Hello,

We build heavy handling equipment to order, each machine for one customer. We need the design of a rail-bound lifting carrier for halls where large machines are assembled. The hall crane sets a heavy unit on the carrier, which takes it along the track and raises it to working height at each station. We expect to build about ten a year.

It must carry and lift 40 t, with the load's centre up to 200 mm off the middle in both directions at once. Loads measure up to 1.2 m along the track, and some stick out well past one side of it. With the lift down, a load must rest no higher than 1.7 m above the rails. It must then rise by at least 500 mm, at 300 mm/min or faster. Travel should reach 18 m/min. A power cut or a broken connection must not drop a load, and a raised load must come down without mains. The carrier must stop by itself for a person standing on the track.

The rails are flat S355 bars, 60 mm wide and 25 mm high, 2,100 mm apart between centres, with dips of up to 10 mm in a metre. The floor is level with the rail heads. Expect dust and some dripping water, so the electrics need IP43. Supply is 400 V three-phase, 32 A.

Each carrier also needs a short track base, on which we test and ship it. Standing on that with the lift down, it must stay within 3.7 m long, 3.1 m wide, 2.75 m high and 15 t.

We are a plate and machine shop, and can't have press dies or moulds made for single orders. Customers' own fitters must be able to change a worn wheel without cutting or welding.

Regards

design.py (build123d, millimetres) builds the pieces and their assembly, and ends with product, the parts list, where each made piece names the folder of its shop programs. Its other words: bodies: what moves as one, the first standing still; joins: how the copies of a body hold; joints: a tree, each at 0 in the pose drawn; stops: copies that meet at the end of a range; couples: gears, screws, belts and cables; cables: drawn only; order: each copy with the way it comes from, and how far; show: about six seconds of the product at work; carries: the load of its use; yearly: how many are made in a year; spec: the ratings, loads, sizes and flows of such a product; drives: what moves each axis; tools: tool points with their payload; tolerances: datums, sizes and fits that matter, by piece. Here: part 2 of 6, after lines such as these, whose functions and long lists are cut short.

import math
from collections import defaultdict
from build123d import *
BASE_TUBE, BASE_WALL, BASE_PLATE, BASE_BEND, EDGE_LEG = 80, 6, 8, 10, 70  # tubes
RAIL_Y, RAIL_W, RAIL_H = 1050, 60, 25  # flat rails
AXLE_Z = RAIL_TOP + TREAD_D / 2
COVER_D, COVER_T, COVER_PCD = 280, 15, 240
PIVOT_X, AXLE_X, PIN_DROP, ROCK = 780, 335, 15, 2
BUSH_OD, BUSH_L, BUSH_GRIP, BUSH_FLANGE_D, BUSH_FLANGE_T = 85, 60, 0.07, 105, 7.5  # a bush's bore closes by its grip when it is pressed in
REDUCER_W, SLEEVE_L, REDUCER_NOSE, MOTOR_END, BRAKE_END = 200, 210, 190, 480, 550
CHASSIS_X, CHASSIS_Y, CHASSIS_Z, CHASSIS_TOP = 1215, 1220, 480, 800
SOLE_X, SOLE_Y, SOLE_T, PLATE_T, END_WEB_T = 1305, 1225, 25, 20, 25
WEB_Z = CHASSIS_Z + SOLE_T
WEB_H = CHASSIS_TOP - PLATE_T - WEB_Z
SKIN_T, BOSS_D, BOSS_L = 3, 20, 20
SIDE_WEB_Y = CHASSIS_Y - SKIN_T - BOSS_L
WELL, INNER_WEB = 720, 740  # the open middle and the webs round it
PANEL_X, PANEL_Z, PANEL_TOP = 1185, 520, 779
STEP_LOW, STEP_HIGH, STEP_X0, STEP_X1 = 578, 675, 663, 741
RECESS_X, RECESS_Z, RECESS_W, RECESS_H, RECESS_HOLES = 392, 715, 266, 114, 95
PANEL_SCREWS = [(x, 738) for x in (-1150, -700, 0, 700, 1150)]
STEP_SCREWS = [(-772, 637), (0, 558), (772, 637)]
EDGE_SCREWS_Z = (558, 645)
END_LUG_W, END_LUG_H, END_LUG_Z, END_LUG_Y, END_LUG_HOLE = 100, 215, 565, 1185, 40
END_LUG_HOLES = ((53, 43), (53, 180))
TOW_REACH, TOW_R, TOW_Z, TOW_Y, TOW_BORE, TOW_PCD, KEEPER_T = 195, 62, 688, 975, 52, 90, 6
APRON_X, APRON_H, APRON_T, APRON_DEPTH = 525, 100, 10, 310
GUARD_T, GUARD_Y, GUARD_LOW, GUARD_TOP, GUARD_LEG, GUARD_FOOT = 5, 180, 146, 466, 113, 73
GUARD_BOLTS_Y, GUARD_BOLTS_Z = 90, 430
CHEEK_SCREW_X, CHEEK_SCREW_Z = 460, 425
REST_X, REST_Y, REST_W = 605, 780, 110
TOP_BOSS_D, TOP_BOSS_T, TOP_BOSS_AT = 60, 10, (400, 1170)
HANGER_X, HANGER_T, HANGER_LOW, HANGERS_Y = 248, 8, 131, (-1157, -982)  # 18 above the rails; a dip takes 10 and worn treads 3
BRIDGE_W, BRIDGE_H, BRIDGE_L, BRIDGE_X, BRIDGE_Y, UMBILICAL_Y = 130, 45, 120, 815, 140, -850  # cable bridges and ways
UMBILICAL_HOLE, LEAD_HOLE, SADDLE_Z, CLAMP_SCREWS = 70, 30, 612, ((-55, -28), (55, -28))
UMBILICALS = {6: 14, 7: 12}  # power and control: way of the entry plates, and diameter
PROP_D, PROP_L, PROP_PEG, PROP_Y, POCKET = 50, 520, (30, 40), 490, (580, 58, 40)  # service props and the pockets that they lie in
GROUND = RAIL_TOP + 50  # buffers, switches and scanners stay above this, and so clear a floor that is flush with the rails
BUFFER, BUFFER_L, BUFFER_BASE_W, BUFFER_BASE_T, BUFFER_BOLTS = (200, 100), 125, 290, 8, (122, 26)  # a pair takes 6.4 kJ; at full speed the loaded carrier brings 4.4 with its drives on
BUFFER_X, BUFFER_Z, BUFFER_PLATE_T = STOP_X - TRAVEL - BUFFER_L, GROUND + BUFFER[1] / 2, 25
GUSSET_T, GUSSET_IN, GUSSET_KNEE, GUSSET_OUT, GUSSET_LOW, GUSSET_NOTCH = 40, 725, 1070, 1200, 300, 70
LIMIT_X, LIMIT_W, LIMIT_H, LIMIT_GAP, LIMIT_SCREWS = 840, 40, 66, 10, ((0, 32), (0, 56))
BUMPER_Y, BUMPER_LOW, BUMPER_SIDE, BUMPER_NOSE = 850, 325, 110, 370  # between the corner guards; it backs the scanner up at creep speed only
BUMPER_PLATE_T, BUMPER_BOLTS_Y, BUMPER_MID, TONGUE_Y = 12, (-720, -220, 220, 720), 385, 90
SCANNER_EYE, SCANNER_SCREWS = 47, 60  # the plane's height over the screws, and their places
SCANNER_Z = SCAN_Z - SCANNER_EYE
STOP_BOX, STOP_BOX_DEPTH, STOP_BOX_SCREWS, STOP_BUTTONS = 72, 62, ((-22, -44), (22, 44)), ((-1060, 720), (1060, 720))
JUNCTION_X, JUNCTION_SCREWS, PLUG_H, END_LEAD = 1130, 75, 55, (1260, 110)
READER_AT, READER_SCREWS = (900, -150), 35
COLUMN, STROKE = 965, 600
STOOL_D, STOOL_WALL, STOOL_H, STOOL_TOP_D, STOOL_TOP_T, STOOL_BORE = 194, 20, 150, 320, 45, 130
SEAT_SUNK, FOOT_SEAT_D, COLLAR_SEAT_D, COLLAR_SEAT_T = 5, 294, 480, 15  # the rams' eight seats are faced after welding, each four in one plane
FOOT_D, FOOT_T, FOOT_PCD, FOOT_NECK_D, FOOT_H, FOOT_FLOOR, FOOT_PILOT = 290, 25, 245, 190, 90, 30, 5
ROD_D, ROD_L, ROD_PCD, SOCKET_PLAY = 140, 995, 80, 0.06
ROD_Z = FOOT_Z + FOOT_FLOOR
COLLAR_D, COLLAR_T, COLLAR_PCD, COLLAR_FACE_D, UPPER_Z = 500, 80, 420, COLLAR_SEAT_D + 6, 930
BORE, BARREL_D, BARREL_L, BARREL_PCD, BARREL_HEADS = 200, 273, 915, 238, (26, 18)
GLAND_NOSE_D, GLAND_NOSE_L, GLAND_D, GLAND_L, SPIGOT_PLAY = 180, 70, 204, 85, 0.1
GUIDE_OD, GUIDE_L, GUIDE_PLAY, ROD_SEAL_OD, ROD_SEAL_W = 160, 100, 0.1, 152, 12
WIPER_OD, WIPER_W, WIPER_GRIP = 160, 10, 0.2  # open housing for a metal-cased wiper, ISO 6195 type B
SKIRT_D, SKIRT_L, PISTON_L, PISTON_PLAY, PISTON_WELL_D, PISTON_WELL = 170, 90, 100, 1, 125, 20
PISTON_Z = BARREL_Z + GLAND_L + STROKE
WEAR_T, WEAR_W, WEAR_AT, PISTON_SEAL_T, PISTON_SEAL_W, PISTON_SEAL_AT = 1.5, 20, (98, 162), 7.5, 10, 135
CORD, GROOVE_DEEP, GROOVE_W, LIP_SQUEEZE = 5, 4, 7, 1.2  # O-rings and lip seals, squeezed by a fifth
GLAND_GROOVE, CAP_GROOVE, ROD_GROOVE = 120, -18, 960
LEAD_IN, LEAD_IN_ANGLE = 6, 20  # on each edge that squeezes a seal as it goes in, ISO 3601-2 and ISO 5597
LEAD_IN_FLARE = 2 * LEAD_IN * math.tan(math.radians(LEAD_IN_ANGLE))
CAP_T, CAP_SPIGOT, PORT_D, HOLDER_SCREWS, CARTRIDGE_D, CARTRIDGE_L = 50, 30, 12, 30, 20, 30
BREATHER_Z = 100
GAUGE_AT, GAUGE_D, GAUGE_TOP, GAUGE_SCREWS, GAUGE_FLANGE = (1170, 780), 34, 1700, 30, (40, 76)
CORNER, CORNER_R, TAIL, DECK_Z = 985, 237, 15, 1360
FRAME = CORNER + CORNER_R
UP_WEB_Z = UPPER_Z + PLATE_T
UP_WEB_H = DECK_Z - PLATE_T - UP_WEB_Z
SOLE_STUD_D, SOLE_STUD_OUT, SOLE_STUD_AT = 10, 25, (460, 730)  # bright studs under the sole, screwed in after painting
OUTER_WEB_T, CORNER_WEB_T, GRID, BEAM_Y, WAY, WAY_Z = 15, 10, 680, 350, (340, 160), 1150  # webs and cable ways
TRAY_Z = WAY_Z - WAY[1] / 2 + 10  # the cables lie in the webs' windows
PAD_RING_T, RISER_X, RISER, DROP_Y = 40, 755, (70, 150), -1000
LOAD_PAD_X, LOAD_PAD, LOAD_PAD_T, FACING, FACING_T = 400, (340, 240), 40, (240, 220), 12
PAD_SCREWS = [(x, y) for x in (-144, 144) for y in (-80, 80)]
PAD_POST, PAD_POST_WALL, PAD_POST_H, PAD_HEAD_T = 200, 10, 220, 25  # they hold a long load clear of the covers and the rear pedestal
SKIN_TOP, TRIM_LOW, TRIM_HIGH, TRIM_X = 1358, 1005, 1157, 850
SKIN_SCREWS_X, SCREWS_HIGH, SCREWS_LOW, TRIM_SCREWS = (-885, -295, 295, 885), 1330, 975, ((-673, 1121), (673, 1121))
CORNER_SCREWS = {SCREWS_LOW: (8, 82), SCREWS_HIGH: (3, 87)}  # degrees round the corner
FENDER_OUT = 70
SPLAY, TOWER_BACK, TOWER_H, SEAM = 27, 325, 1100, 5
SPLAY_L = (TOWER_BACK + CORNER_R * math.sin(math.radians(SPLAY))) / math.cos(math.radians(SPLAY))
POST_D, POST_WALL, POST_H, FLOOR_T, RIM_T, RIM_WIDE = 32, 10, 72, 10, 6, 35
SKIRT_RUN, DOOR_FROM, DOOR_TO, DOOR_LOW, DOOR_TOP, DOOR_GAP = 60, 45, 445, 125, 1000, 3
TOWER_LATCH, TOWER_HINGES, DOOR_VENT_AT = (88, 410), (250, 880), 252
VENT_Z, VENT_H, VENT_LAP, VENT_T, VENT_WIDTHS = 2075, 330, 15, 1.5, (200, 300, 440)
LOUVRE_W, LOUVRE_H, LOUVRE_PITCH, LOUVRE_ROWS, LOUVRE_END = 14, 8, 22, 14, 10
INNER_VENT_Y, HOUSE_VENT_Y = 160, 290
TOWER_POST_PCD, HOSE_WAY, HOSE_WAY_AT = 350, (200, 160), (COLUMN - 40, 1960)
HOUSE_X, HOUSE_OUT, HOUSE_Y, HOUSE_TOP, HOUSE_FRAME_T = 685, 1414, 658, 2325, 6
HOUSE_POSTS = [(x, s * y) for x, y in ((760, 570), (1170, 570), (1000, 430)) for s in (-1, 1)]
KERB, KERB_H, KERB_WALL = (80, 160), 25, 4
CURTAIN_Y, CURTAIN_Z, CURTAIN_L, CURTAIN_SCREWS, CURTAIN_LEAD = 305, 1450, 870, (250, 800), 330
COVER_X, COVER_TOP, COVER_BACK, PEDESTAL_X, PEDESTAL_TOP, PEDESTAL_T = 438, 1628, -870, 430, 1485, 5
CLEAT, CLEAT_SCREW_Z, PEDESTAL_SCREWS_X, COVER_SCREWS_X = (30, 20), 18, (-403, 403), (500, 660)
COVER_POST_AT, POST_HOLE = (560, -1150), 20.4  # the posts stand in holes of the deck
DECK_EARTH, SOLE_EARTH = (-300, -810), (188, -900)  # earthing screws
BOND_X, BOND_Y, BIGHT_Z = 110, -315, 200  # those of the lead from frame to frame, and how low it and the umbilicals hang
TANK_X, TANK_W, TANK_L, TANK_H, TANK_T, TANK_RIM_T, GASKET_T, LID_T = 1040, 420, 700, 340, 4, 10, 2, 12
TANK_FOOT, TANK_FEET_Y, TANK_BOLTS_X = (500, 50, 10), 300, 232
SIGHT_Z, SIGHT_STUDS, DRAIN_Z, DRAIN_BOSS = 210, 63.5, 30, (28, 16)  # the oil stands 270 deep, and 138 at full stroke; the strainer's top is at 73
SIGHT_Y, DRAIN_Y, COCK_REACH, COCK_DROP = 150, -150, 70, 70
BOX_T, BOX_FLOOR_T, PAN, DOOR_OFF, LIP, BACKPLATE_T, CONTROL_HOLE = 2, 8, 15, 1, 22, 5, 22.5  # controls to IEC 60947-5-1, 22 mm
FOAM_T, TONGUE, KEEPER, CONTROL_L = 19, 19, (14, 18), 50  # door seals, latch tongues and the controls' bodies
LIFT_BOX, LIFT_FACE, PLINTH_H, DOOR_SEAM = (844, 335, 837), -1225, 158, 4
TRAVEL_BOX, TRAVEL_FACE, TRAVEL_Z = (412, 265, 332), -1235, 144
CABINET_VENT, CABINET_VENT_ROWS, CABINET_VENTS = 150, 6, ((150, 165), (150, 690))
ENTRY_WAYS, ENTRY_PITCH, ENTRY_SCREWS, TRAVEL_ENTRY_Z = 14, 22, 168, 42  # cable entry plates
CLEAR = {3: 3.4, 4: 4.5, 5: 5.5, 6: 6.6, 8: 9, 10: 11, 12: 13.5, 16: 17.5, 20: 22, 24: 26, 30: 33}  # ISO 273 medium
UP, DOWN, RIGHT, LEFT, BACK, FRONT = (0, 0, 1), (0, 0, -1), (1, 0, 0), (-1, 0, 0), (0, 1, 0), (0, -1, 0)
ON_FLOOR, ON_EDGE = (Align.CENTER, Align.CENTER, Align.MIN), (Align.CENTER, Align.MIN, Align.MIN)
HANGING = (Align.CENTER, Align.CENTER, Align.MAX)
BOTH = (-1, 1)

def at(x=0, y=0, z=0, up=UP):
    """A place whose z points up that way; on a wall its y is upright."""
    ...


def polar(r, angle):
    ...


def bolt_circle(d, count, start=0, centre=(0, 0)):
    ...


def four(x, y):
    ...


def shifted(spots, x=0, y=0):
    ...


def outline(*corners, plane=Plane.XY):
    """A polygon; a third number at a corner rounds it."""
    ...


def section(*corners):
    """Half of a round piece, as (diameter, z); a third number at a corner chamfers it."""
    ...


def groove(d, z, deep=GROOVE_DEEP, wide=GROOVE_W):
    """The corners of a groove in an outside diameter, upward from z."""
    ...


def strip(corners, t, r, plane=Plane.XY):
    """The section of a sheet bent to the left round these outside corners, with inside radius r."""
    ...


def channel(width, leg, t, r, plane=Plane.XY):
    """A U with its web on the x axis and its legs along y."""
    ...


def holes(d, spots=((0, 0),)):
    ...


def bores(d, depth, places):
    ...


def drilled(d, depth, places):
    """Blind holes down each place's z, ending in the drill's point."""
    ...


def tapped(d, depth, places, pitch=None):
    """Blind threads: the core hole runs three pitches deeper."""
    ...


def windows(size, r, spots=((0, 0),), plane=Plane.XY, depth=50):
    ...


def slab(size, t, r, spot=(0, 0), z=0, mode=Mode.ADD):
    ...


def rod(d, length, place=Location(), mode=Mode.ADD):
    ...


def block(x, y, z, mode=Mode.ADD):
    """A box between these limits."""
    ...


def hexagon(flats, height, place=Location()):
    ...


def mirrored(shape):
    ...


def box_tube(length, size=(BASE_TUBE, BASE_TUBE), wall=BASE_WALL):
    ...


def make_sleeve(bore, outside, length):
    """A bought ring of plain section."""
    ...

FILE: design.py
def finned(length, start):
    """The ribbed frame of an IEC 100 motor along z."""
    with BuildSketch(Plane.XY.offset(start)) as frame:
        Circle(84)
        with PolarLocations(88, 24):
            Rectangle(18, 4)
    extrude(frame.sketch, amount=length)


def make_travel_motor():
    length = MOTOR_END - REDUCER_NOSE
    with BuildPart() as motor:
        revolve(section((0, 0), (196, 0), (196, 14), (160, 24), (160, length - 22), (190, length - 14), (190, length), (0, length)), Axis.Z)
        finned(length - 50, 26)
        block((-55, 55), (70, 145), (50, 160))
        for z in (80, 130):
            rod(24, 150, at(-75, 120, z, RIGHT))
        rod(100, length - 80, Pos(0, 0, 40), Mode.SUBTRACT)
        holes(30.1)
    return motor.part


def make_travel_rotor():
    """Along z from the reducer's axis: pinion, shaft, cage, brake disc and encoder stub."""
    with BuildPart() as rotor:
        revolve(section((0, 62), (25, 62), (40, 100), (30, 100), (30, REDUCER_NOSE + 41), (99, REDUCER_NOSE + 41), (99, MOTOR_END - 41), (30, MOTOR_END - 41),
                        (30, MOTOR_END + 6), (130, MOTOR_END + 6), (130, MOTOR_END + 18), (30, MOTOR_END + 18), (30, BRAKE_END - 5), (12, BRAKE_END - 5), (12, BRAKE_END + 30), (0, BRAKE_END + 30)), Axis.Z)
    return rotor.part


def make_travel_brake():
    length = BRAKE_END - MOTOR_END
    with BuildPart() as brake:
        revolve(section((34, 0), (170, 0), (170, length, 6), (34, length), (34, 18.3), (136, 18.3), (136, 5.7), (34, 5.7)), Axis.Z)
        rod(10, 55, at(0, 80, 45, BACK))
        rod(14, 190, at(-95, 0, 45, RIGHT))
        holes(34)
    return brake.part


def make_travel_encoder():
    with BuildPart() as encoder:
        revolve(section((12.2, 0), (60, 0), (60, 55, 3), (0, 55), (0, 32), (12.2, 32)), Axis.Z)
        rod(16, 20, at(0, 25, 42, BACK))
    return encoder.part


# ---- Chassis

def end_leads():
    return [(s * END_LEAD[0], s * END_LEAD[1]) for s in BOTH]


def make_chassis_sole():
    with BuildPart() as sole:
        slab((2 * SOLE_X, 2 * SOLE_Y), SOLE_T, 10)
        windows((2 * WELL, 2 * WELL), 40)
        holes(STOOL_BORE, four(COLUMN, COLUMN))
        holes(LEAD_HOLE, end_leads())
        holes(5, four(JUNCTION_X, JUNCTION_SCREWS))
        holes(UMBILICAL_HOLE, [(0, UMBILICAL_Y)])
        holes(6, shifted([(0, s * READER_SCREWS) for s in BOTH], *READER_AT) + [SOLE_EARTH])
    return sole.part


def make_chassis_top():
    with BuildPart() as top:
        slab((2 * CHASSIS_X, 2 * CHASSIS_Y), PLATE_T, 5)
        windows((2 * WELL, 2 * WELL), 40)
        holes(FOOT_D + 10, four(COLUMN, COLUMN))
        holes(10, four(*GAUGE_AT))
    return top.part


def make_chassis_side_web():
    with BuildPart() as web:
        Box(2 * (CHASSIS_X - END_WEB_T), WEB_H, PLATE_T, align=ON_EDGE)
        holes(20, [(s * RECESS_X + k * RECESS_HOLES, RECESS_Z - WEB_Z) for s in BOTH for k in BOTH])
    return web.part


def make_chassis_end_web():
    with BuildPart() as web:
        Box(2 * CHASSIS_Y, WEB_H, END_WEB_T, align=ON_EDGE)
        tapped(6, 16, [at(s * CHASSIS_Y, z - WEB_Z, END_WEB_T / 2, (s, 0, 0)) for z in EDGE_SCREWS_Z for s in BOTH])
        holes(6, [p for y, z in STOP_BUTTONS for p in shifted(STOP_BOX_SCREWS, y, z - WEB_Z)])
    return web.part


def chassis_web(length, ways):
    with BuildPart() as web:
        Box(length, WEB_H, PLATE_T, align=ON_EDGE)
        holes(100, [(x, WEB_H / 2) for x in ways])
    return web.part


def make_chassis_long_web():
    with BuildPart() as web:
        add(chassis_web(2 * (CHASSIS_X - END_WEB_T), (-400, 0, 400)))
        holes(6, shifted([*CLAMP_SCREWS, (BOND_X, 0)], y=SADDLE_Z - WEB_Z))
    return web.part


def make_chassis_cross_web():
    return chassis_web(2 * INNER_WEB, (-300, 300))


def make_diaphragm():
    return chassis_web(SIDE_WEB_Y - INNER_WEB - 2 * PLATE_T, (0,))


def make_stool():
    with BuildPart() as stool:
        rod(STOOL_D, STOOL_H)
        holes(STOOL_D - 2 * STOOL_WALL)
    return stool.part


def make_stool_top():
    with BuildPart() as top:
        rod(STOOL_TOP_D, STOOL_TOP_T)
        bores(FOOT_SEAT_D, SEAT_SUNK, [at(z=STOOL_TOP_T)])
        holes(STOOL_BORE)
        holes(20, bolt_circle(FOOT_PCD, 12))
    return top.part


def make_rest():
    """Carries the lowered frame; for work under the raised one, a prop stands in its hole."""
    with BuildPart() as rest:
        slab((REST_W, REST_W), UPPER_Z - CHASSIS_TOP, 4)
        drilled(PROP_PEG[0] + 1, PROP_PEG[1] + 2, [at(z=UPPER_Z - CHASSIS_TOP)])
    return rest.part


def make_top_boss():
    with BuildPart() as boss:
        rod(TOP_BOSS_D, TOP_BOSS_T)
    return boss.part


def make_service_prop():
    """The empty frame is let down on four of these before anyone reaches under it."""
    d, length = PROP_PEG
    with BuildPart() as prop:
        revolve(section((0, -length), (d, -length, 2), (d, 0), (PROP_D, 0, 1), (PROP_D, PROP_L, 1), (0, PROP_L)), Axis.Z)
    return prop.part


def make_prop_pocket():
    with BuildPart() as pocket:
        extrude(channel(*POCKET[:2], SKIN_T, SKIN_T), amount=POCKET[2])
    return pocket.part


def make_apron():
    with BuildPart() as apron:
        extrude(channel(2 * APRON_X, APRON_DEPTH, APRON_T, 12), amount=APRON_H)
        holes(10, [at(0, SOLE_Y - RAIL_Y + s * GUARD_BOLTS_Y, GUARD_BOLTS_Z - CHASSIS_Z + APRON_H, RIGHT) for s in BOTH])
        bores(6, APRON_T, [at(s * CHEEK_SCREW_X, 0, CHEEK_SCREW_Z - CHASSIS_Z + APRON_H, FRONT) for s in BOTH])
    return apron.part


def make_corner_guard():
    """Wraps the bogie's end; its cheeks are cut back round the axle cover."""
    height, axle = GUARD_TOP - GUARD_LOW, (APRON_X + GUARD_T - AXLE_X, AXLE_Z - GUARD_LOW)
    with BuildPart() as guard:
        extrude(channel(2 * GUARD_Y, GUARD_LEG, GUARD_T, 6), amount=height)
        with BuildSketch(Plane.YZ) as cheek:
            add(outline((0, 0), (GUARD_FOOT, 0), (GUARD_FOOT, axle[1]), (GUARD_LEG, axle[1]), (GUARD_LEG, height, 35), (0, height)))
            with Locations(axle):
                Circle(COVER_D / 2 + 2, mode=Mode.SUBTRACT)
            fillet([v for v in cheek.vertices() if v.X > GUARD_FOOT - 1 and v.Y < height - 40], 15)
        extrude(amount=GUARD_Y, both=True, mode=Mode.INTERSECT)
        holes(CLEAR[10], [at(s * GUARD_BOLTS_Y, 0, GUARD_BOLTS_Z - GUARD_LOW, FRONT) for s in BOTH])
        bores(CLEAR[6], GUARD_T, [at(s * GUARD_Y, APRON_X + GUARD_T - CHEEK_SCREW_X, CHEEK_SCREW_Z - GUARD_LOW, (s, 0, 0)) for s in BOTH])
    return guard.part


def make_weld_boss():
    with BuildPart() as boss:
        rod(BOSS_D, BOSS_L)
        holes(6)
    return boss.part


def make_recess_frame():
    x, low, top = RECESS_W / 2, -RECESS_H / 2, CHASSIS_TOP - PLATE_T - RECESS_Z
    with BuildPart() as frame:
        extrude(outline((-x - 20, top), (-x - 20, low - 20), (x + 20, low - 20), (x + 20, top), (x, top), (x, low, 3), (-x, low, 3), (-x, top)), amount=BOSS_L)
    return frame.part


def make_side_plating():
    with BuildPart() as panel:
        Box(2 * PANEL_X, PANEL_TOP - PANEL_Z, SKIN_T, align=ON_EDGE)
        windows((RECESS_W, RECESS_H), 3, [(s * RECESS_X, RECESS_Z - PANEL_Z) for s in BOTH])
        holes(CLEAR[6], shifted(PANEL_SCREWS + STEP_SCREWS, y=-PANEL_Z))
    return panel.part


def edge_screws():
    return [(s * (CHASSIS_X - END_WEB_T / 2), z) for z in EDGE_SCREWS_Z for s in BOTH]


def make_stepped_plating():
    half = shifted([(CHASSIS_X, PANEL_Z), (CHASSIS_X, STEP_HIGH), (STEP_X1, STEP_HIGH), (STEP_X0, STEP_LOW)], y=-PANEL_Z)
    with BuildPart() as panel:
        extrude(outline(*half, *[(-x, y) for x, y in reversed(half)]), amount=SKIN_T)
        holes(CLEAR[6], shifted(STEP_SCREWS + edge_screws(), y=-PANEL_Z))
    return panel.part


def make_end_lug():
    with BuildPart() as lug:
        extrude(outline((0, 0), (END_LUG_W, 0, 6), (END_LUG_W, END_LUG_H, 6), (0, END_LUG_H)), amount=END_WEB_T)
        holes(END_LUG_HOLE, END_LUG_HOLES)
    return lug.part


def make_tow_lug():
    with BuildPart() as lug:
        extrude(outline((0, TOW_R), (-TOW_REACH, TOW_R), (-TOW_REACH, -125), (-130, -125, 30), polar(TOW_R, -55), (0, 0)), amount=END_WEB_T)
        rod(2 * TOW_R, END_WEB_T)
        holes(TOW_BORE)
        holes(8, bolt_circle(TOW_PCD, 6, 30))
    return lug.part


def make_tow_bush():
    """A hardened wearing bush; its flange lies under the keeper."""
    with BuildPart() as bush:
        revolve(section((32, -END_WEB_T, 1), (TOW_BORE - 0.5, -END_WEB_T, 1), (TOW_BORE - 0.5, 0), (TOW_BORE + 12, 0), (TOW_BORE + 12, 4), (32, 4, 1)), Axis.Z)
    return bush.part


def make_tow_keeper():
    with BuildPart() as keeper:
        revolve(section((TOW_BORE + 13, 0), (2 * TOW_R - 4, 0), (2 * TOW_R - 4, 4 + KEEPER_T, 1), (TOW_BORE, 4 + KEEPER_T, 1), (TOW_BORE, 4), (TOW_BORE + 13, 4)), Axis.Z)
        holes(CLEAR[8], bolt_circle(TOW_PCD, 6, 30))
    return keeper.part


def make_hoist_ring():
    with BuildPart() as ring:
        with Locations(at(0, -12, 72, BACK)):
            Torus(42, 13)
        with BuildSketch(Plane.YZ):
            add(outline((-26, 0), (30, 0), (30, 56, 22), (-26, 56, 12)))
        extrude(amount=24, both=True)
    return ring.part


def make_cabinet_hanger():
    x, top = TRAVEL_BOX[0] / 2 + 1, CHASSIS_Z - TRAVEL_Z
    half = [(HANGER_X, HANGER_LOW - TRAVEL_Z, 25), (HANGER_X, top), (x, top), (x, 0)]
    with BuildPart() as hanger:
        extrude(outline(*half, *[(-c[0], *c[1:]) for c in reversed(half)]), amount=HANGER_T)
    return hanger.part


def shelf_screws():
    return four(160, 60)


def make_cabinet_shelf():
    with BuildPart() as shelf:
        Box(TRAVEL_BOX[0] - 30, HANGERS_Y[1] - HANGERS_Y[0] - HANGER_T, HANGER_T, align=ON_FLOOR)
        holes(CLEAR[8], shelf_screws())
    return shelf.part


def make_cable_bridge():
    with BuildPart() as bridge:
        extrude(channel(BRIDGE_W, BRIDGE_H, BASE_PLATE, 10), amount=BRIDGE_L / 2, both=True)
    return bridge.part


def make_grommet(hole):
    """A split rubber bush for a hole in the sole."""
    with BuildPart() as grommet:
        revolve(section((hole - 6, -3), (hole + 10, -3), (hole + 10, 0), (hole, 0), (hole, SOLE_T), (hole + 10, SOLE_T), (hole + 10, SOLE_T + 3), (hole - 6, SOLE_T + 3)), Axis.Z)
    return grommet.part


def make_umbilical_clamp():
    """Grips both cables, so that their hanging bight pulls on no terminal."""
    with BuildPart() as clamp:
        slab((130, 28), 6, 8, (0, CLAMP_SCREWS[0][1]))
        slab((48, 52), 24, 6, (0, -8))
        holes(CLEAR[6], CLAMP_SCREWS)
        for way, d in UMBILICALS.items():
            holes(d, [(-entry_way(way), 0)])
    return clamp.part


def make_tie_base():
    with BuildPart() as base:
        slab((25, 25), 2, 2)
        slab((12, 12), 6, 1)
        block((-6, 6), (-3, 3), (2, 4), Mode.SUBTRACT)
    return base.part


# ---- Buffers and guards

def make_buffer_gusset():
    """Hangs under the cross web and the end web, and passes over the rail stop; cables cross in its notch, and either flank takes a switch. Drawn from the buffer's base."""
    face = BUFFER_X - BUFFER_PLATE_T
    left, right, floor = BRIDGE_X - GUSSET_NOTCH / 2, BRIDGE_X + GUSSET_NOTCH / 2, CHASSIS_Z - BRIDGE_H
    corners = [(GUSSET_IN, CHASSIS_Z), (GUSSET_IN, GUSSET_LOW), (LIMIT_X - LIMIT_W / 2, GROUND), (face, GROUND), (face, GUSSET_LOW, 5), (GUSSET_KNEE, GUSSET_LOW), (GUSSET_OUT, floor),
               (GUSSET_OUT, CHASSIS_Z), (right, CHASSIS_Z), (right, floor, 15), (left, floor, 15), (left, CHASSIS_Z)]
    with BuildPart() as gusset:
        extrude(outline(*[(x - BUFFER_X, z - BUFFER_Z, *r) for x, z, *r in corners]), amount=GUSSET_T / 2, both=True)
        tapped(5, 13, [at(x, y, s * GUSSET_T / 2, (0, 0, s)) for x, y in shifted(LIMIT_SCREWS, LIMIT_X - BUFFER_X, GROUND - BUFFER_Z) for s in BOTH])
    return gusset.part


def make_buffer_plate():
    with BuildPart() as plate:
        slab((BUFFER_BASE_W, BUFFER[1]), BUFFER_PLATE_T, 10)
        holes(16, four(*BUFFER_BOLTS))
    return plate.part


def make_buffer():
    """A flat rubber block, bonded on its base."""
    with BuildPart() as buffer:
        slab((BUFFER_BASE_W, BUFFER[1]), BUFFER_BASE_T, 10)
        with BuildSketch(Plane.XY.offset(BUFFER_BASE_T)):
            RectangleRounded(*BUFFER, 20)
        extrude(amount=BUFFER_L - BUFFER_BASE_T, taper=2)
        fillet(buffer.edges().group_by(Axis.Z)[-1], 10)
        holes(CLEAR[16], four(*BUFFER_BOLTS))
    return buffer.part


def make_limit_switch():
    """Its sensing face is at y = 0; it is open while a cam lies under half of that or more."""
    with BuildPart() as switch:
        Box(LIMIT_W, LIMIT_H, LIMIT_W, align=ON_EDGE)
        rod(14, 14, at(0, LIMIT_H, LIMIT_W / 2, BACK))
        holes(CLEAR[5], LIMIT_SCREWS)
    return switch.part


def bumper_bolts():
    return [(x, 0) for x in BUMPER_BOLTS_Y]


def make_bumper_plate():
    """Carries the bumper, and on its tongue the scanner."""
    low, tip = BUMPER_LOW - BUMPER_MID, SCANNER_Z - 40 - BUMPER_MID
    half = [(TONGUE_Y, tip, 10), (TONGUE_Y, low, 20), (BUMPER_Y, low), (BUMPER_Y, CHASSIS_Z - BUMPER_MID)]
    with BuildPart() as plate:
        extrude(outline(*half, *[(-c[0], *c[1:]) for c in reversed(half)]), amount=BUMPER_PLATE_T)
        holes(CLEAR[8], bumper_bolts())
        holes(20)
        holes(6, [(s * SCANNER_SCREWS, SCANNER_Z - BUMPER_MID) for s in BOTH])
    return plate.part


def make_bumper():
    """A skinned foam prow on an aluminium back, with its contact strips inside and its cable gland behind."""
    plan = outline((-BUMPER_Y, 0), (BUMPER_Y, 0), (BUMPER_Y, BUMPER_SIDE, 40), (0, BUMPER_NOSE, 250), (-BUMPER_Y, BUMPER_SIDE, 40), plane=Plane.XZ.offset(BUMPER_MID - BUMPER_LOW))
    with BuildPart() as bumper:
        extrude(plan, amount=WEB_Z - BUMPER_LOW, dir=BACK)
        rod(16, 25, at(up=DOWN))
        bores(8, 16, [at(x, y, 0, DOWN) for x, y in bumper_bolts()])
    return bumper.part


def make_stop_box():
    with BuildPart() as box:
        slab((STOP_BOX, STOP_BOX + 34), 4, 6)
        slab((STOP_BOX, STOP_BOX), STOP_BOX_DEPTH, 6)
        rod(16, 20, at(0, -STOP_BOX / 2, 20, FRONT))
        bores(22, CONTROL_L + 2, [at(z=STOP_BOX_DEPTH)])
        holes(CLEAR[6], STOP_BOX_SCREWS)
    return box.part


def junction_socket(k):
    return 13 * BOTH[k // 4], 30 * (k % 4) - 45


def plug_box(screws, sockets):
    """A potted box with a keyed M12 plug in each socket."""
    with BuildPart() as box:
        slab((56, 2 * screws + 20), 6, 6)
        slab((56, 2 * screws - 20), 30, 6)
        for socket in sockets:
            rod(15, PLUG_H, Pos(*socket))
        holes(CLEAR[5], [(0, s * screws) for s in BOTH])
    return box.part


def make_junction_box():
    return plug_box(JUNCTION_SCREWS, [junction_socket(k) for k in range(8)])


def make_laser_scanner():
    with BuildPart() as scanner:
        block((-SCANNER_SCREWS - 10, SCANNER_SCREWS + 10), (-40, 20), (0, 6))
        block((-50, 50), (-70, 20), (0, 105))
        revolve(Pos(0, 20, 55) * Rot(-90, 0, 0) * section((0, 0), (76, 0), (96, 50), (96, 60, 4), (0, 60)), Axis((0, 0, 55), BACK))
        rod(14, 14, at(50, -20, 45, RIGHT))
        holes(CLEAR[6], [(s * SCANNER_SCREWS, 0) for s in BOTH])
    return scanner.part


def make_code_reader():
    with BuildPart() as reader:
        slab((60, 2 * READER_SCREWS + 20), 6, 5)
        slab((60, 50), 70, 5)
        rod(36, 80)
        rod(14, 14, at(-30, 0, 30, LEFT))
        holes(CLEAR[6], [(0, s * READER_SCREWS) for s in BOTH])
    return reader.part


# ---- Lift columns

def make_column_foot():
    socket = ROD_D + SOCKET_PLAY
    with BuildPart() as foot:
        revolve(section((0, -FOOT_PILOT), (STOOL_BORE - 0.2, -FOOT_PILOT, 1), (STOOL_BORE - 0.2, 0), (FOOT_D, 0, 1), (FOOT_D, FOOT_T, 1), (FOOT_NECK_D, FOOT_T),
                        (FOOT_NECK_D, FOOT_H, 2), (socket, FOOT_H, 3), (socket, FOOT_FLOOR), (0, FOOT_FLOOR)), Axis.Z)
        holes(CLEAR[20], bolt_circle(FOOT_PCD, 12))
        holes(CLEAR[16], bolt_circle(ROD_PCD, 4))
    return foot.part


def make_piston_rod():
    with BuildPart() as bar:
        revolve(section((0, 0), (ROD_D - LEAD_IN_FLARE, 0), (ROD_D, LEAD_IN), *groove(ROD_D, ROD_GROOVE), (ROD_D, ROD_L, 3), (0, ROD_L)), Axis.Z)
        tapped(16, 36, [at(x, y, z, way) for x, y in bolt_circle(ROD_PCD, 4) for z, way in ((0, DOWN), (ROD_L, UP))])
    return bar.part

def make_piston():
    """Its skirt is the stop tube that keeps piston and gland apart at full stroke."""
    head, top, socket, floor = BORE - PISTON_PLAY, SKIRT_L + PISTON_L, ROD_D + SOCKET_PLAY, ROD_Z + ROD_L - PISTON_Z
    wear = [groove(head, z, WEAR_T - PISTON_PLAY / 2, WEAR_W) for z in WEAR_AT]
    seal = groove(head, PISTON_SEAL_AT, PISTON_SEAL_T - PISTON_PLAY / 2, PISTON_SEAL_W)
    with BuildPart() as piston:
        revolve(section((0, floor), (socket, floor), (socket, LEAD_IN), (socket + LEAD_IN_FLARE, 0),
                        (SKIRT_D, 0, 1), (SKIRT_D, SKIRT_L), (head, SKIRT_L, 2), *wear[0], *seal, *wear[1], (head, top, 2),
                        (PISTON_WELL_D, top, 1), (PISTON_WELL_D, top - PISTON_WELL), (0, top - PISTON_WELL)), Axis.Z)
        holes(CLEAR[16], bolt_circle(ROD_PCD, 4))
    return piston.part


def make_gland():
    nose, body, top = GLAND_NOSE_D - SPIGOT_PLAY, GLAND_D - SPIGOT_PLAY, GLAND_NOSE_L + GLAND_L
    with BuildPart() as gland:
        revolve(section((WIPER_OD, 0, 0.5), (nose, 0, 1), (nose, GLAND_NOSE_L), (body, GLAND_NOSE_L, 1), *groove(body, GLAND_GROOVE), (body, top, 1),
                        (GUIDE_OD, top, 1), (GUIDE_OD, top - GUIDE_L), (ROD_SEAL_OD, top - GUIDE_L), (ROD_SEAL_OD, top - GUIDE_L - ROD_SEAL_W),
                        (ROD_D + 1, top - GUIDE_L - ROD_SEAL_W), (ROD_D + 1, WIPER_W), (WIPER_OD, WIPER_W)), Axis.Z)
    return gland.part


def make_guide_bush():
    """It runs on the air side of the piston, lubricated by its graphite plugs; they are left out."""
    bore = ROD_D + GUIDE_PLAY + BUSH_GRIP
    with BuildPart() as bush:
        revolve(section((bore, 0, 0.5), (GUIDE_OD + BUSH_GRIP, 0, 0.5), (GUIDE_OD + BUSH_GRIP, GUIDE_L, 0.5), (bore, GUIDE_L, 1)), Axis.Z)
    return bush.part


def make_wiper():
    """A steel case, pressed into the gland's nose, with the lip bonded in it."""
    case, lip = WIPER_OD + WIPER_GRIP, ROD_D - LIP_SQUEEZE
    with BuildPart() as wiper:
        revolve(section((lip, -4), (ROD_D + 3, -4), (ROD_D + 10, 5), (WIPER_OD - 5, 5), (WIPER_OD - 5, 0), (case, 0), (case, WIPER_W, 0.5), (ROD_D + 3, WIPER_W), (ROD_D + 3, 3)), Axis.Z)
    return wiper.part


def barrel_screws():
    return bolt_circle(BARREL_PCD, 16, 11.25)


def cap_screws():
    return bolt_circle(BARREL_PCD, 8, 22.5)


def make_barrel():
    with BuildPart() as barrel:
        revolve(section((GLAND_D, LEAD_IN), (GLAND_D + LEAD_IN_FLARE, 0), (BARREL_D, 0, 1), (BARREL_D, BARREL_L, 1),
                        (BORE + LEAD_IN_FLARE, BARREL_L), (BORE, BARREL_L - LEAD_IN), (BORE, GLAND_L, 1), (GLAND_D, GLAND_L)), Axis.Z)
        tapped(16, 38, [at(x, y, 0, DOWN) for x, y in barrel_screws()] + [at(x, y, BARREL_L) for x, y in cap_screws()])
        bores(12, BARREL_D / 4, [at(BARREL_D / 2, 0, BREATHER_Z, RIGHT)])
    return barrel.part


def make_breather_plug():
    with BuildPart() as plug:
        rod(12, 12, Pos(0, 0, -12))
        holes(4)
    return plug.part


def make_cylinder_cap():
    spigot = BORE - SPIGOT_PLAY
    with BuildPart() as cap:
        revolve(section((0, -CAP_SPIGOT), (spigot, -CAP_SPIGOT, 2), *groove(spigot, CAP_GROOVE), (spigot, 0), (BARREL_D, 0, 1), (BARREL_D, CAP_T, 2), (0, CAP_T)), Axis.Z)
        holes(PORT_D)
        tapped(CARTRIDGE_D, CARTRIDGE_L + 4, [at(z=CAP_T)], 1.5)
        holes(CLEAR[16], cap_screws())
        tapped(8, 16, [at(x, y, CAP_T) for x, y in four(HOLDER_SCREWS, HOLDER_SCREWS)])
    return cap.part


def make_collar():
    """The barrel and the frame's seat both bear on its one sunk face."""
    face = COLLAR_T - SEAT_SUNK
    with BuildPart() as collar:
        revolve(section((GLAND_NOSE_D, 0), (COLLAR_D, 0), (COLLAR_D, COLLAR_T), (COLLAR_FACE_D, COLLAR_T), (COLLAR_FACE_D, face), (GLAND_NOSE_D, face, 1)), Axis.Z)
        holes(CLEAR[30], bolt_circle(COLLAR_PCD, 8))
        with Locations(*[at(x, y, 0, DOWN) for x, y in barrel_screws()]):
            CounterBoreHole(CLEAR[16] / 2, BARREL_HEADS[0] / 2, BARREL_HEADS[1])
    return collar.part


def make_wear_ring():
    """Guide tape, cut to length and laid round the piston."""
    with BuildPart() as tape:
        add(make_sleeve(BORE - 2 * WEAR_T, BORE - GUIDE_PLAY, WEAR_W))
        block((0, BORE), (-2, 2), (0, WEAR_W), Mode.SUBTRACT)
    return tape.part


def make_o_ring(bore):
    with BuildPart() as ring:
        Torus((bore + CORD) / 2, CORD / 2)
    return ring.part


def make_holding_valve():
    """Poppet valve block with its coil and the knob of its hand release on top, its hose nipple along y and its thermal relief cartridge along x."""
    with BuildPart() as valve:
        slab((80, 80), 70, 3)
        revolve(Pos(0, -8) * section((0, 70), (36, 70), (36, 130), (12, 130), (12, 138), (26, 138), (26, 150, 1), (0, 150)), Axis((0, -8, 0), UP))
        block((-14, 14), (0, 36), (95, 125))
        hexagon(22, 12, at(40, 0, 40, RIGHT))
        rod(16, 36, at(40, 0, 40, RIGHT))
        hexagon(24, 14, at(0, 40, 40, BACK))
        rod(18, 35, at(0, 40, 40, BACK))
        rod(PORT_D, 46, mode=Mode.SUBTRACT)
        rod(10, 75, at(0, 0, 40, BACK), Mode.SUBTRACT)
        bores(12, 14, [at(-40, 0, 40, LEFT)])
        bores(4, 40, [at(-40, 0, 40, LEFT)])
        holes(CLEAR[8], four(HOLDER_SCREWS, HOLDER_SCREWS))
    return valve.part


def make_lowering_valve():
    """Screws into the cap's port, under the holding valve; its spool is left out."""
    with BuildPart() as valve:
        rod(CARTRIDGE_D, CARTRIDGE_L, at(up=DOWN))
        holes(10)
    return valve.part


def make_pressure_transducer():
    with BuildPart() as sensor:
        revolve(section((0, -10), (12, -10), (12, 0), (22, 0), (22, 45, 2), (12, 45), (12, 58), (0, 58)), Axis.Z)
        hexagon(24, 10)
    return sensor.part


def make_stroke_gauge():
    """A linear transducer that hangs through the frame by its flange."""
    low, top = UPPER_Z + 5 - DECK_Z, GAUGE_TOP - DECK_Z
    with BuildPart() as gauge:
        revolve(section((10.2, low), (GAUGE_D, low, 2), (GAUGE_D, top, 2), (14, top), (14, top + 14), (0, top + 14), (0, top - 30), (10.2, top - 30)), Axis.Z)
        slab(GAUGE_FLANGE, 6, 8)
        rod(10.2, 20, Pos(0, 0, -10), Mode.SUBTRACT)
        holes(CLEAR[6], [(0, s * GAUGE_SCREWS) for s in BOTH])
    return gauge.part


def make_gauge_rod():
    with BuildPart() as bar:
        rod(10, GAUGE_TOP - 40 - CHASSIS_TOP + 16, Pos(0, 0, -16))
        hexagon(17, 8)
    return bar.part


# ---- Upper frame

def make_frame_sole():
    with BuildPart() as sole:
        slab((2 * FRAME, 2 * FRAME), PLATE_T, CORNER_R)
        windows((2 * GRID - 40, 2 * BEAM_Y - 120), 30)
        holes(BARREL_D + 6, four(COLUMN, COLUMN))
        holes(CLEAR[30], [p for column in four(COLUMN, COLUMN) for p in bolt_circle(COLLAR_PCD, 8, centre=column)])
        holes(GAUGE_D + 4, four(*GAUGE_AT))
        holes(SOLE_STUD_D, four(*SOLE_STUD_AT))
        holes(6, [(BOND_X, BOND_Y)])
    return sole.part


def entry_window():
    return ENTRY_WAYS * ENTRY_PITCH + 4, 26


def make_frame_deck():
    with BuildPart() as deck:
        slab((2 * FRAME, 2 * FRAME), PLATE_T, CORNER_R)
        holes(BARREL_D + 6, four(COLUMN, COLUMN))
        holes(GAUGE_D + 2, four(*GAUGE_AT))
        holes(6, [(x, y + s * GAUGE_SCREWS) for x, y in four(*GAUGE_AT) for s in BOTH] + [DECK_EARTH])
        holes(POST_HOLE, four(*COVER_POST_AT))
        windows(RISER, 20, [(s * RISER_X, 0) for s in BOTH])
        windows((entry_window()[0], 50), 20, [(0, DROP_Y)])
        posts = shifted(tower_posts(), CORNER, -CORNER) + HOUSE_POSTS
        holes(10, sorted({(round(u * x, 3), round(v * y, 3)) for x, y in posts for u, v in four(1, 1)}))
        holes(16, [p for pad in four(LOAD_PAD_X, BEAM_Y) for p in shifted(PAD_SCREWS, *pad)])
    return deck.part


def make_collar_ring():
    with BuildPart() as ring:
        rod(COLLAR_SEAT_D, PAD_RING_T)
        holes(BARREL_D + 6)
        holes(30, bolt_circle(COLLAR_PCD, 8))
    return ring.part


def make_collar_seat():
    """Welded under the sole, and then faced."""
    with BuildPart() as seat:
        rod(COLLAR_SEAT_D, COLLAR_SEAT_T)
        holes(BARREL_D + 6)
        holes(CLEAR[30], bolt_circle(COLLAR_PCD, 8))
    return seat.part


def make_sole_stud():
    with BuildPart() as pin:
        revolve(section((0, -PLATE_T), (SOLE_STUD_D, -PLATE_T, 1), (SOLE_STUD_D, SOLE_STUD_OUT, 1), (0, SOLE_STUD_OUT)), Axis.Z)
    return pin.part


def skin_screws(z):
    return [(x, z) for x in SKIN_SCREWS_X]


def make_frame_outer_web():
    with BuildPart() as web:
        Box(2 * (CORNER - TAIL), UP_WEB_H, OUTER_WEB_T, align=ON_EDGE)
        holes(6, shifted([*skin_screws(SCREWS_HIGH), *skin_screws(SCREWS_LOW), *TRIM_SCREWS], y=-UP_WEB_Z))
    return web.part


def frame_web(length):
    with BuildPart() as web:
        Box(length, UP_WEB_H, PLATE_T, align=ON_EDGE)
        windows(WAY, 40, [(0, WAY_Z - UP_WEB_Z)])
    return web.part


def make_frame_long_web():
    return frame_web(2 * (FRAME - OUTER_WEB_T))


def make_frame_beam():
    with BuildPart() as beam:
        add(frame_web(2 * GRID))
        holes(6, shifted(CLAMP_SCREWS, y=TRAY_Z - UP_WEB_Z))
    return beam.part


def make_frame_stub_web():
    return frame_web(FRAME - OUTER_WEB_T - GRID - PLATE_T)


def corner_screws(r, z):
    return [Rot(0, 0, angle) * at(0, -r, z, FRONT) for angle in CORNER_SCREWS[z]]


def corner_band(r, t, height, hole):
    """A quarter round of outside radius r about the corner, with short straight tails."""
    with BuildPart() as band:
        extrude(strip([(-TAIL, -r), (r, -r), (r, TAIL)], t, r - t), amount=height)
        bores(hole, t + 4, [Pos(0, 0, -UP_WEB_Z) * screw for z in CORNER_SCREWS if z < UP_WEB_Z + height for screw in corner_screws(r + 2, z)])
    return band.part


def make_corner_web():
    return corner_band(CORNER_R, CORNER_WEB_T, UP_WEB_H, 6)


def make_corner_skin():
    return corner_band(CORNER_R + SKIN_T, SKIN_T, SKIN_TOP - UP_WEB_Z, CLEAR[6])


def make_corner_trim():
    return corner_band(CORNER_R + 2 * SKIN_T, SKIN_T, TRIM_LOW - UP_WEB_Z, CLEAR[6])


def frame_skin(top, more=()):
    with BuildPart() as skin:
        Box(2 * (CORNER - TAIL - 2), top - UP_WEB_Z, SKIN_T, align=ON_EDGE)
        holes(CLEAR[6], shifted([*skin_screws(SCREWS_HIGH), *skin_screws(SCREWS_LOW), *more], y=-UP_WEB_Z))
    return skin.part


def make_side_skin():
    return frame_skin(SKIN_TOP, TRIM_SCREWS)


def make_end_skin():
    return frame_skin(DECK_Z + POST_H - 2)


def make_side_trim():
    x = CORNER - TAIL - 1
    half = shifted([(x, UP_WEB_Z), (x, TRIM_LOW), (TRIM_X, TRIM_HIGH)], y=-UP_WEB_Z)
    with BuildPart() as trim:
        extrude(outline(*half, *[(-u, v) for u, v in reversed(half)]), amount=SKIN_T)
        holes(CLEAR[6], shifted([*skin_screws(SCREWS_LOW), *TRIM_SCREWS], y=-UP_WEB_Z))
    return trim.part


def make_fender():
    x, height = CORNER - TAIL - 1, TRIM_LOW - UP_WEB_Z
    with BuildPart() as fender:
        extrude(outline((-x, 0), (x, 0), (x, 25), (x - 55, FENDER_OUT, 20), (55 - x, FENDER_OUT, 20), (-x, 25), plane=Plane.XZ), amount=height, dir=BACK)
        with Locations(*[(u, v - UP_WEB_Z, FENDER_OUT) for u, v in skin_screws(SCREWS_LOW)]):
            CounterBoreHole(CLEAR[6] / 2, 9, FENDER_OUT - SKIN_T)
    return fender.part


def make_load_pad():
    with BuildPart() as pad:
        slab(LOAD_PAD, LOAD_PAD_T, 20)
        with Locations(*[(x, y, LOAD_PAD_T) for x, y in PAD_SCREWS]):
            CounterSinkHole(CLEAR[16] / 2, 2.24 * 16 / 2, counter_sink_angle=90)
    return pad.part


def make_pad_post():
    return box_tube(PAD_POST_H, (PAD_POST, PAD_POST), PAD_POST_WALL)


def make_pad_head():
    with BuildPart() as head:
        slab(FACING, PAD_HEAD_T, 15)
    return head.part


def make_pad_facing():
    with BuildPart() as facing:
        slab(FACING, FACING_T, 15)
    return facing.part


def make_floor_post():
    with BuildPart() as post:
        rod(POST_D, POST_H)
        holes(POST_D - 2 * POST_WALL)
    return post.part


def cleat_screws(pair):
    return [(s * (pair[1] - pair[0]) / 2, CLEAT_SCREW_Z) for s in BOTH]


def cleat(pair):
    with BuildPart() as bar:
        Box(pair[1] - pair[0] + 40, *CLEAT, align=(Align.CENTER, Align.MIN, Align.MAX))
        holes(6, cleat_screws(pair))
    return bar.part


def make_cover_post():
    length = COVER_TOP - SKIN_T - DECK_Z + PLATE_T
    with BuildPart() as post:
        rod(BOSS_D, length)
        tapped(6, 14, [at(z=length)])
    return post.part


def make_pedestal_cleat():
    return cleat(PEDESTAL_SCREWS_X)


def make_cover_cleat():
    return cleat(COVER_SCREWS_X)


# ---- Towers: drawn for the near right one, about the centre of its nose, on the deck

def splay(run, z=0, inset=0):
    """A place on the tower's flat outer wall, run from where the nose ends; its z points out."""
    return Rot(0, 0, -SPLAY) * at(CORNER_R - inset, run, z, RIGHT)


def tower_corners(inset):
    """Inner wall's end, the point where both walls would meet before the nose, and outer wall's end."""
    r = CORNER_R - inset
    return [(-r, TOWER_BACK), (-r, -r / math.tan(math.radians(SPLAY / 2))), tuple(splay(SPLAY_L, inset=inset).position)[:2]]


def tower_plan(inset):
    """The tower's plan, inset from its outside."""
    r, back = CORNER_R - inset, TOWER_BACK - inset
    x, y = polar(r, -SPLAY)
    with BuildSketch() as plan:
        with BuildLine():
            Polyline((x, y), (x + (back - y) * math.tan(math.radians(SPLAY)), back), (-r, back), (-r, 0))
            ThreePointArc((-r, 0), (0, -r), (x, y))
        make_face()
    return plan.sketch


def column_in_tower():
    return COLUMN - CORNER, CORNER - COLUMN


def tower_posts():
    return bolt_circle(TOWER_POST_PCD, 3, 90, column_in_tower())


def tower_roof_screws():
    r = CORNER_R - SKIN_T - RIM_WIDE / 2
    return [(0, -r), (-r, TOWER_BACK - 60), tuple(splay(SPLAY_L - 70, inset=CORNER_R - r).position)[:2]]


def make_tower_shell():
    inner_wall = Plane(at(-CORNER_R, up=LEFT))
    with BuildPart() as shell:
        extrude(strip(tower_corners(0), SKIN_T, CORNER_R - SKIN_T, Plane.XY.offset(SEAM)), amount=TOWER_H - SEAM)
        with Locations(splay(SKIRT_RUN, POST_H)):
            Box(SPLAY_L, POST_H, 20, align=(Align.MIN, Align.MAX, Align.CENTER), mode=Mode.SUBTRACT)
        windows((DOOR_TO - DOOR_FROM, DOOR_TOP - DOOR_LOW), 12, plane=Plane(splay((DOOR_FROM + DOOR_TO) / 2, (DOOR_LOW + DOOR_TOP) / 2)), depth=10)
        windows((VENT_WIDTHS[0], VENT_H), 4, [(-INNER_VENT_Y, VENT_Z - DECK_Z)], inner_wall, 10)
        bores(CLEAR[5], 10, [at(-CORNER_R, CURTAIN_Y, CURTAIN_Z - DECK_Z + z, LEFT) for z in CURTAIN_SCREWS])
        bores(14, 10, [at(-CORNER_R, CURTAIN_Y, CURTAIN_Z - DECK_Z + CURTAIN_LEAD, LEFT)])
    return shell.part


def make_tower_shell_mirrored():
    return mirrored(make_tower_shell())


def make_tower_back():
    box = tower_plan(SKIN_T).bounding_box()
    with BuildPart() as back:
        block((box.min.X, box.max.X), (POST_H, TOWER_H), (-SKIN_T / 2, SKIN_T / 2))
        windows(HOSE_WAY, 30, [(HOSE_WAY_AT[0] - CORNER, HOSE_WAY_AT[1] - DECK_Z)])
    return back.part


def make_tower_floor():
    """The stroke gauge's flange and the key for its screws pass through the window."""
    with BuildPart() as floor:
        extrude(tower_plan(SKIN_T), amount=FLOOR_T / 2, both=True)
        holes(BARREL_D + 20, [column_in_tower()])
        windows([side + 24 for side in GAUGE_FLANGE], 12, [(GAUGE_AT[0] - CORNER, CORNER - GAUGE_AT[1])])
        holes(CLEAR[10], tower_posts())
    return floor.part


def make_tower_rim():
    with BuildPart() as rim:
        extrude(tower_plan(SKIN_T), amount=RIM_T / 2, both=True)
        extrude(tower_plan(SKIN_T + RIM_WIDE), amount=RIM_T, both=True, mode=Mode.SUBTRACT)
        holes(6, tower_roof_screws())
    return rim.part


def make_tower_roof():
    with BuildPart() as roof:
        extrude(tower_plan(SKIN_T + 1), amount=SKIN_T / 2, both=True)
        holes(CLEAR[6], tower_roof_screws())
    return roof.part


def tower_door_size(more):
    return DOOR_TO - DOOR_FROM + 2 * more, DOOR_TOP - DOOR_LOW + 2 * more


def on_tower_door(run, z):
    return run - (DOOR_FROM + DOOR_TO) / 2, z - (DOOR_LOW + DOOR_TOP) / 2


def make_tower_door():
    with BuildPart() as door:
        slab(tower_door_size(-DOOR_GAP), SKIN_T, 10, z=-SKIN_T / 2)
        windows((VENT_WIDTHS[1], VENT_H), 4, [on_tower_door(DOOR_VENT_AT, VENT_Z - DECK_Z)])
        holes(CONTROL_HOLE, [on_tower_door(*TOWER_LATCH)])
    return door.part


def make_tower_door_stop():
    with BuildPart() as stop:
        slab(tower_door_size(22), BOX_T, 20)
        windows(tower_door_size(-15), 10)
    return stop.part


def louvre(length, z):
    """The hood of one louvre, open toward -y."""
    with BuildPart() as hood:
        extrude(outline((-LOUVRE_W / 2, z), (LOUVRE_W / 2, z), (-LOUVRE_W / 2, z + LOUVRE_H), plane=Plane.YZ), amount=length / 2, both=True)
        ends = outline((-length / 2, z), (length / 2, z), (length / 2 - LOUVRE_H, z + LOUVRE_H), (LOUVRE_H - length / 2, z + LOUVRE_H), plane=Plane.XZ)
        extrude(ends, amount=LOUVRE_W, both=True, mode=Mode.INTERSECT)
    return hood.part


def vent_panel(width, height=VENT_H, rows=LOUVRE_ROWS):
    hood, hollow = louvre(width - 2 * LOUVRE_END, 0), louvre(width - 2 * LOUVRE_END, -VENT_T)
    with BuildPart() as panel:
        Box(width + 2 * VENT_LAP, height + 4 * VENT_LAP, VENT_T, align=HANGING)
        with GridLocations(0, LOUVRE_PITCH, 1, rows):
            add(hood)
            add(hollow, mode=Mode.SUBTRACT)
    return panel.part


def make_narrow_vent():
    return vent_panel(VENT_WIDTHS[0])


def make_door_vent():
    return vent_panel(VENT_WIDTHS[1])


def make_wide_vent():
    return vent_panel(VENT_WIDTHS[2])


def make_cabinet_vent():
    return vent_panel(CABINET_VENT, CABINET_VENT, CABINET_VENT_ROWS)


def make_light_curtain():
    """An aluminium profile with a fixing slot in each flank; its z faces across the bay."""
    with BuildPart() as curtain:
        Box(34, CURTAIN_L, 30, align=ON_EDGE)
        for s in BOTH:
            block((s * 11, s * 17), (400, CURTAIN_L - 40), (9, 19), Mode.SUBTRACT)
        with Locations(*[(0, z, 30) for z in CURTAIN_SCREWS]):
            CounterBoreHole(CLEAR[5] / 2, 6, 24)
    return curtain.part


# ---- Side covers and pedestals

def make_side_cover():
    """Front, inner side and back of the box beside the pedestal; drawn for the near right one, from its front inner corner."""
    depth = COVER_BACK + FRAME + 2 * SKIN_T
    with BuildPart() as cover:
        extrude(strip([(CORNER - CORNER_R - COVER_X - 2, depth), (0, depth), (0, 0), (CORNER - COVER_X, 0)], SKIN_T, SKIN_T, Plane.XY.offset(SEAM - 2)), amount=COVER_TOP - DECK_Z - SEAM + 2)
        bores(CLEAR[6], SKIN_T, [at(x - COVER_X, depth, CLEAT_SCREW_Z, BACK) for x in COVER_SCREWS_X])
    return cover.part


def make_side_cover_mirrored():
    return mirrored(make_side_cover())


def make_side_cover_lid():
    depth, nose = COVER_BACK + FRAME + 2 * SKIN_T, (CORNER - COVER_X, CORNER_R + 2 * SKIN_T)
    with BuildPart() as lid:
        with BuildSketch():
            add(outline((SKIN_T, SKIN_T, SKIN_T), (nose[0] - 50, SKIN_T), (nose[0] - 50, nose[1]), (nose[0] - CORNER_R - 2, nose[1]),
                        (nose[0] - CORNER_R - 2, depth - SKIN_T), (SKIN_T, depth - SKIN_T, SKIN_T)))
            with Locations(nose):
                Circle(CORNER_R + 2, mode=Mode.SUBTRACT)
        extrude(amount=SKIN_T / 2, both=True)
        holes(CLEAR[6], shifted([COVER_POST_AT], -COVER_X, FRAME + 2 * SKIN_T))
    return lid.part


def box_screws():
    """Where the lift cabinet's floor is screwed down, from the cabinet's front edge."""
    return shifted(four(LIFT_BOX[0] / 2 - 60, LIFT_BOX[1] / 2 - 50), y=LIFT_BOX[1] / 2)


def make_rear_pedestal():
    """Drawn from the middle of its top."""
    depth, height = COVER_BACK - LIFT_FACE, PEDESTAL_TOP - DECK_Z
    with BuildPart() as pedestal:
        extrude(strip([(depth / 2, 3 - height), (depth / 2, 0), (-depth / 2, 0), (-depth / 2, 3 - height)], PEDESTAL_T, PEDESTAL_T, Plane.YZ), amount=PEDESTAL_X, both=True)
        holes(CLEAR[6], [at(x, 0, CLEAT_SCREW_Z - height, FRONT) for x in PEDESTAL_SCREWS_X])
    return pedestal.part


def make_front_pedestal():
    middle = (COVER_BACK + LIFT_FACE) / 2
    with BuildPart() as pedestal:
        add(make_rear_pedestal())
        windows((entry_window()[0] + 50, 50), 10, [(0, DROP_Y - middle)])
        holes(CLEAR[8], shifted(box_screws(), y=LIFT_FACE + PAN + DOOR_OFF - middle))
    return pedestal.part


# ---- Power houses: drawn for the right one, from the middle of its inner wall, on the deck

def make_house_shell():
    low, notch = SEAM, FRAME - 4
    with BuildPart() as shell:
        corners = [(HOUSE_OUT - HOUSE_FRAME_T, HOUSE_Y), (HOUSE_X, HOUSE_Y), (HOUSE_X, -HOUSE_Y), (HOUSE_OUT - HOUSE_FRAME_T, -HOUSE_Y)]
        extrude(strip(shifted(corners, -HOUSE_X), SKIN_T, SKIN_T, Plane.XY.offset(low)), amount=HOUSE_TOP - DECK_Z - low)
        block((notch - HOUSE_X, HOUSE_OUT), (-FRAME, FRAME), (0, POST_H), Mode.SUBTRACT)
        windows((VENT_WIDTHS[2], VENT_H), 4, [(s * HOUSE_VENT_Y, VENT_Z - DECK_Z) for s in BOTH], Plane.YZ, 10)
        windows(HOSE_WAY, 30, [(HOSE_WAY_AT[0] - HOUSE_X, HOSE_WAY_AT[1] - DECK_Z)], Plane.XZ, FRAME)
    return shell.part


def house_plate(t, inset=0):
    """Fills the shell; x from its inner wall."""
    width = HOUSE_OUT - HOUSE_X - SKIN_T - HOUSE_FRAME_T
    slab((width - 2 * inset, 2 * (HOUSE_Y - SKIN_T - inset)), t, SKIN_T, (SKIN_T + width / 2, 0))


def tank_bolts():
    return shifted(four(TANK_BOLTS_X, TANK_FEET_Y), TANK_X)


def make_house_floor():
    with BuildPart() as floor:
        house_plate(FLOOR_T)
        holes(CLEAR[10], shifted(HOUSE_POSTS, -HOUSE_X))
        holes(10, shifted(tank_bolts(), -HOUSE_X))
        windows(RISER, 20, [(RISER_X - HOUSE_X, 0)])
        holes(30, [(TANK_X + TANK_W / 2 + DRAIN_BOSS[1] + COCK_REACH - HOUSE_X, DRAIN_Y)])
    return floor.part


def make_riser_kerb():
    """Keeps spilt oil out of the cable way."""
    return box_tube(KERB_H, KERB, KERB_WALL)
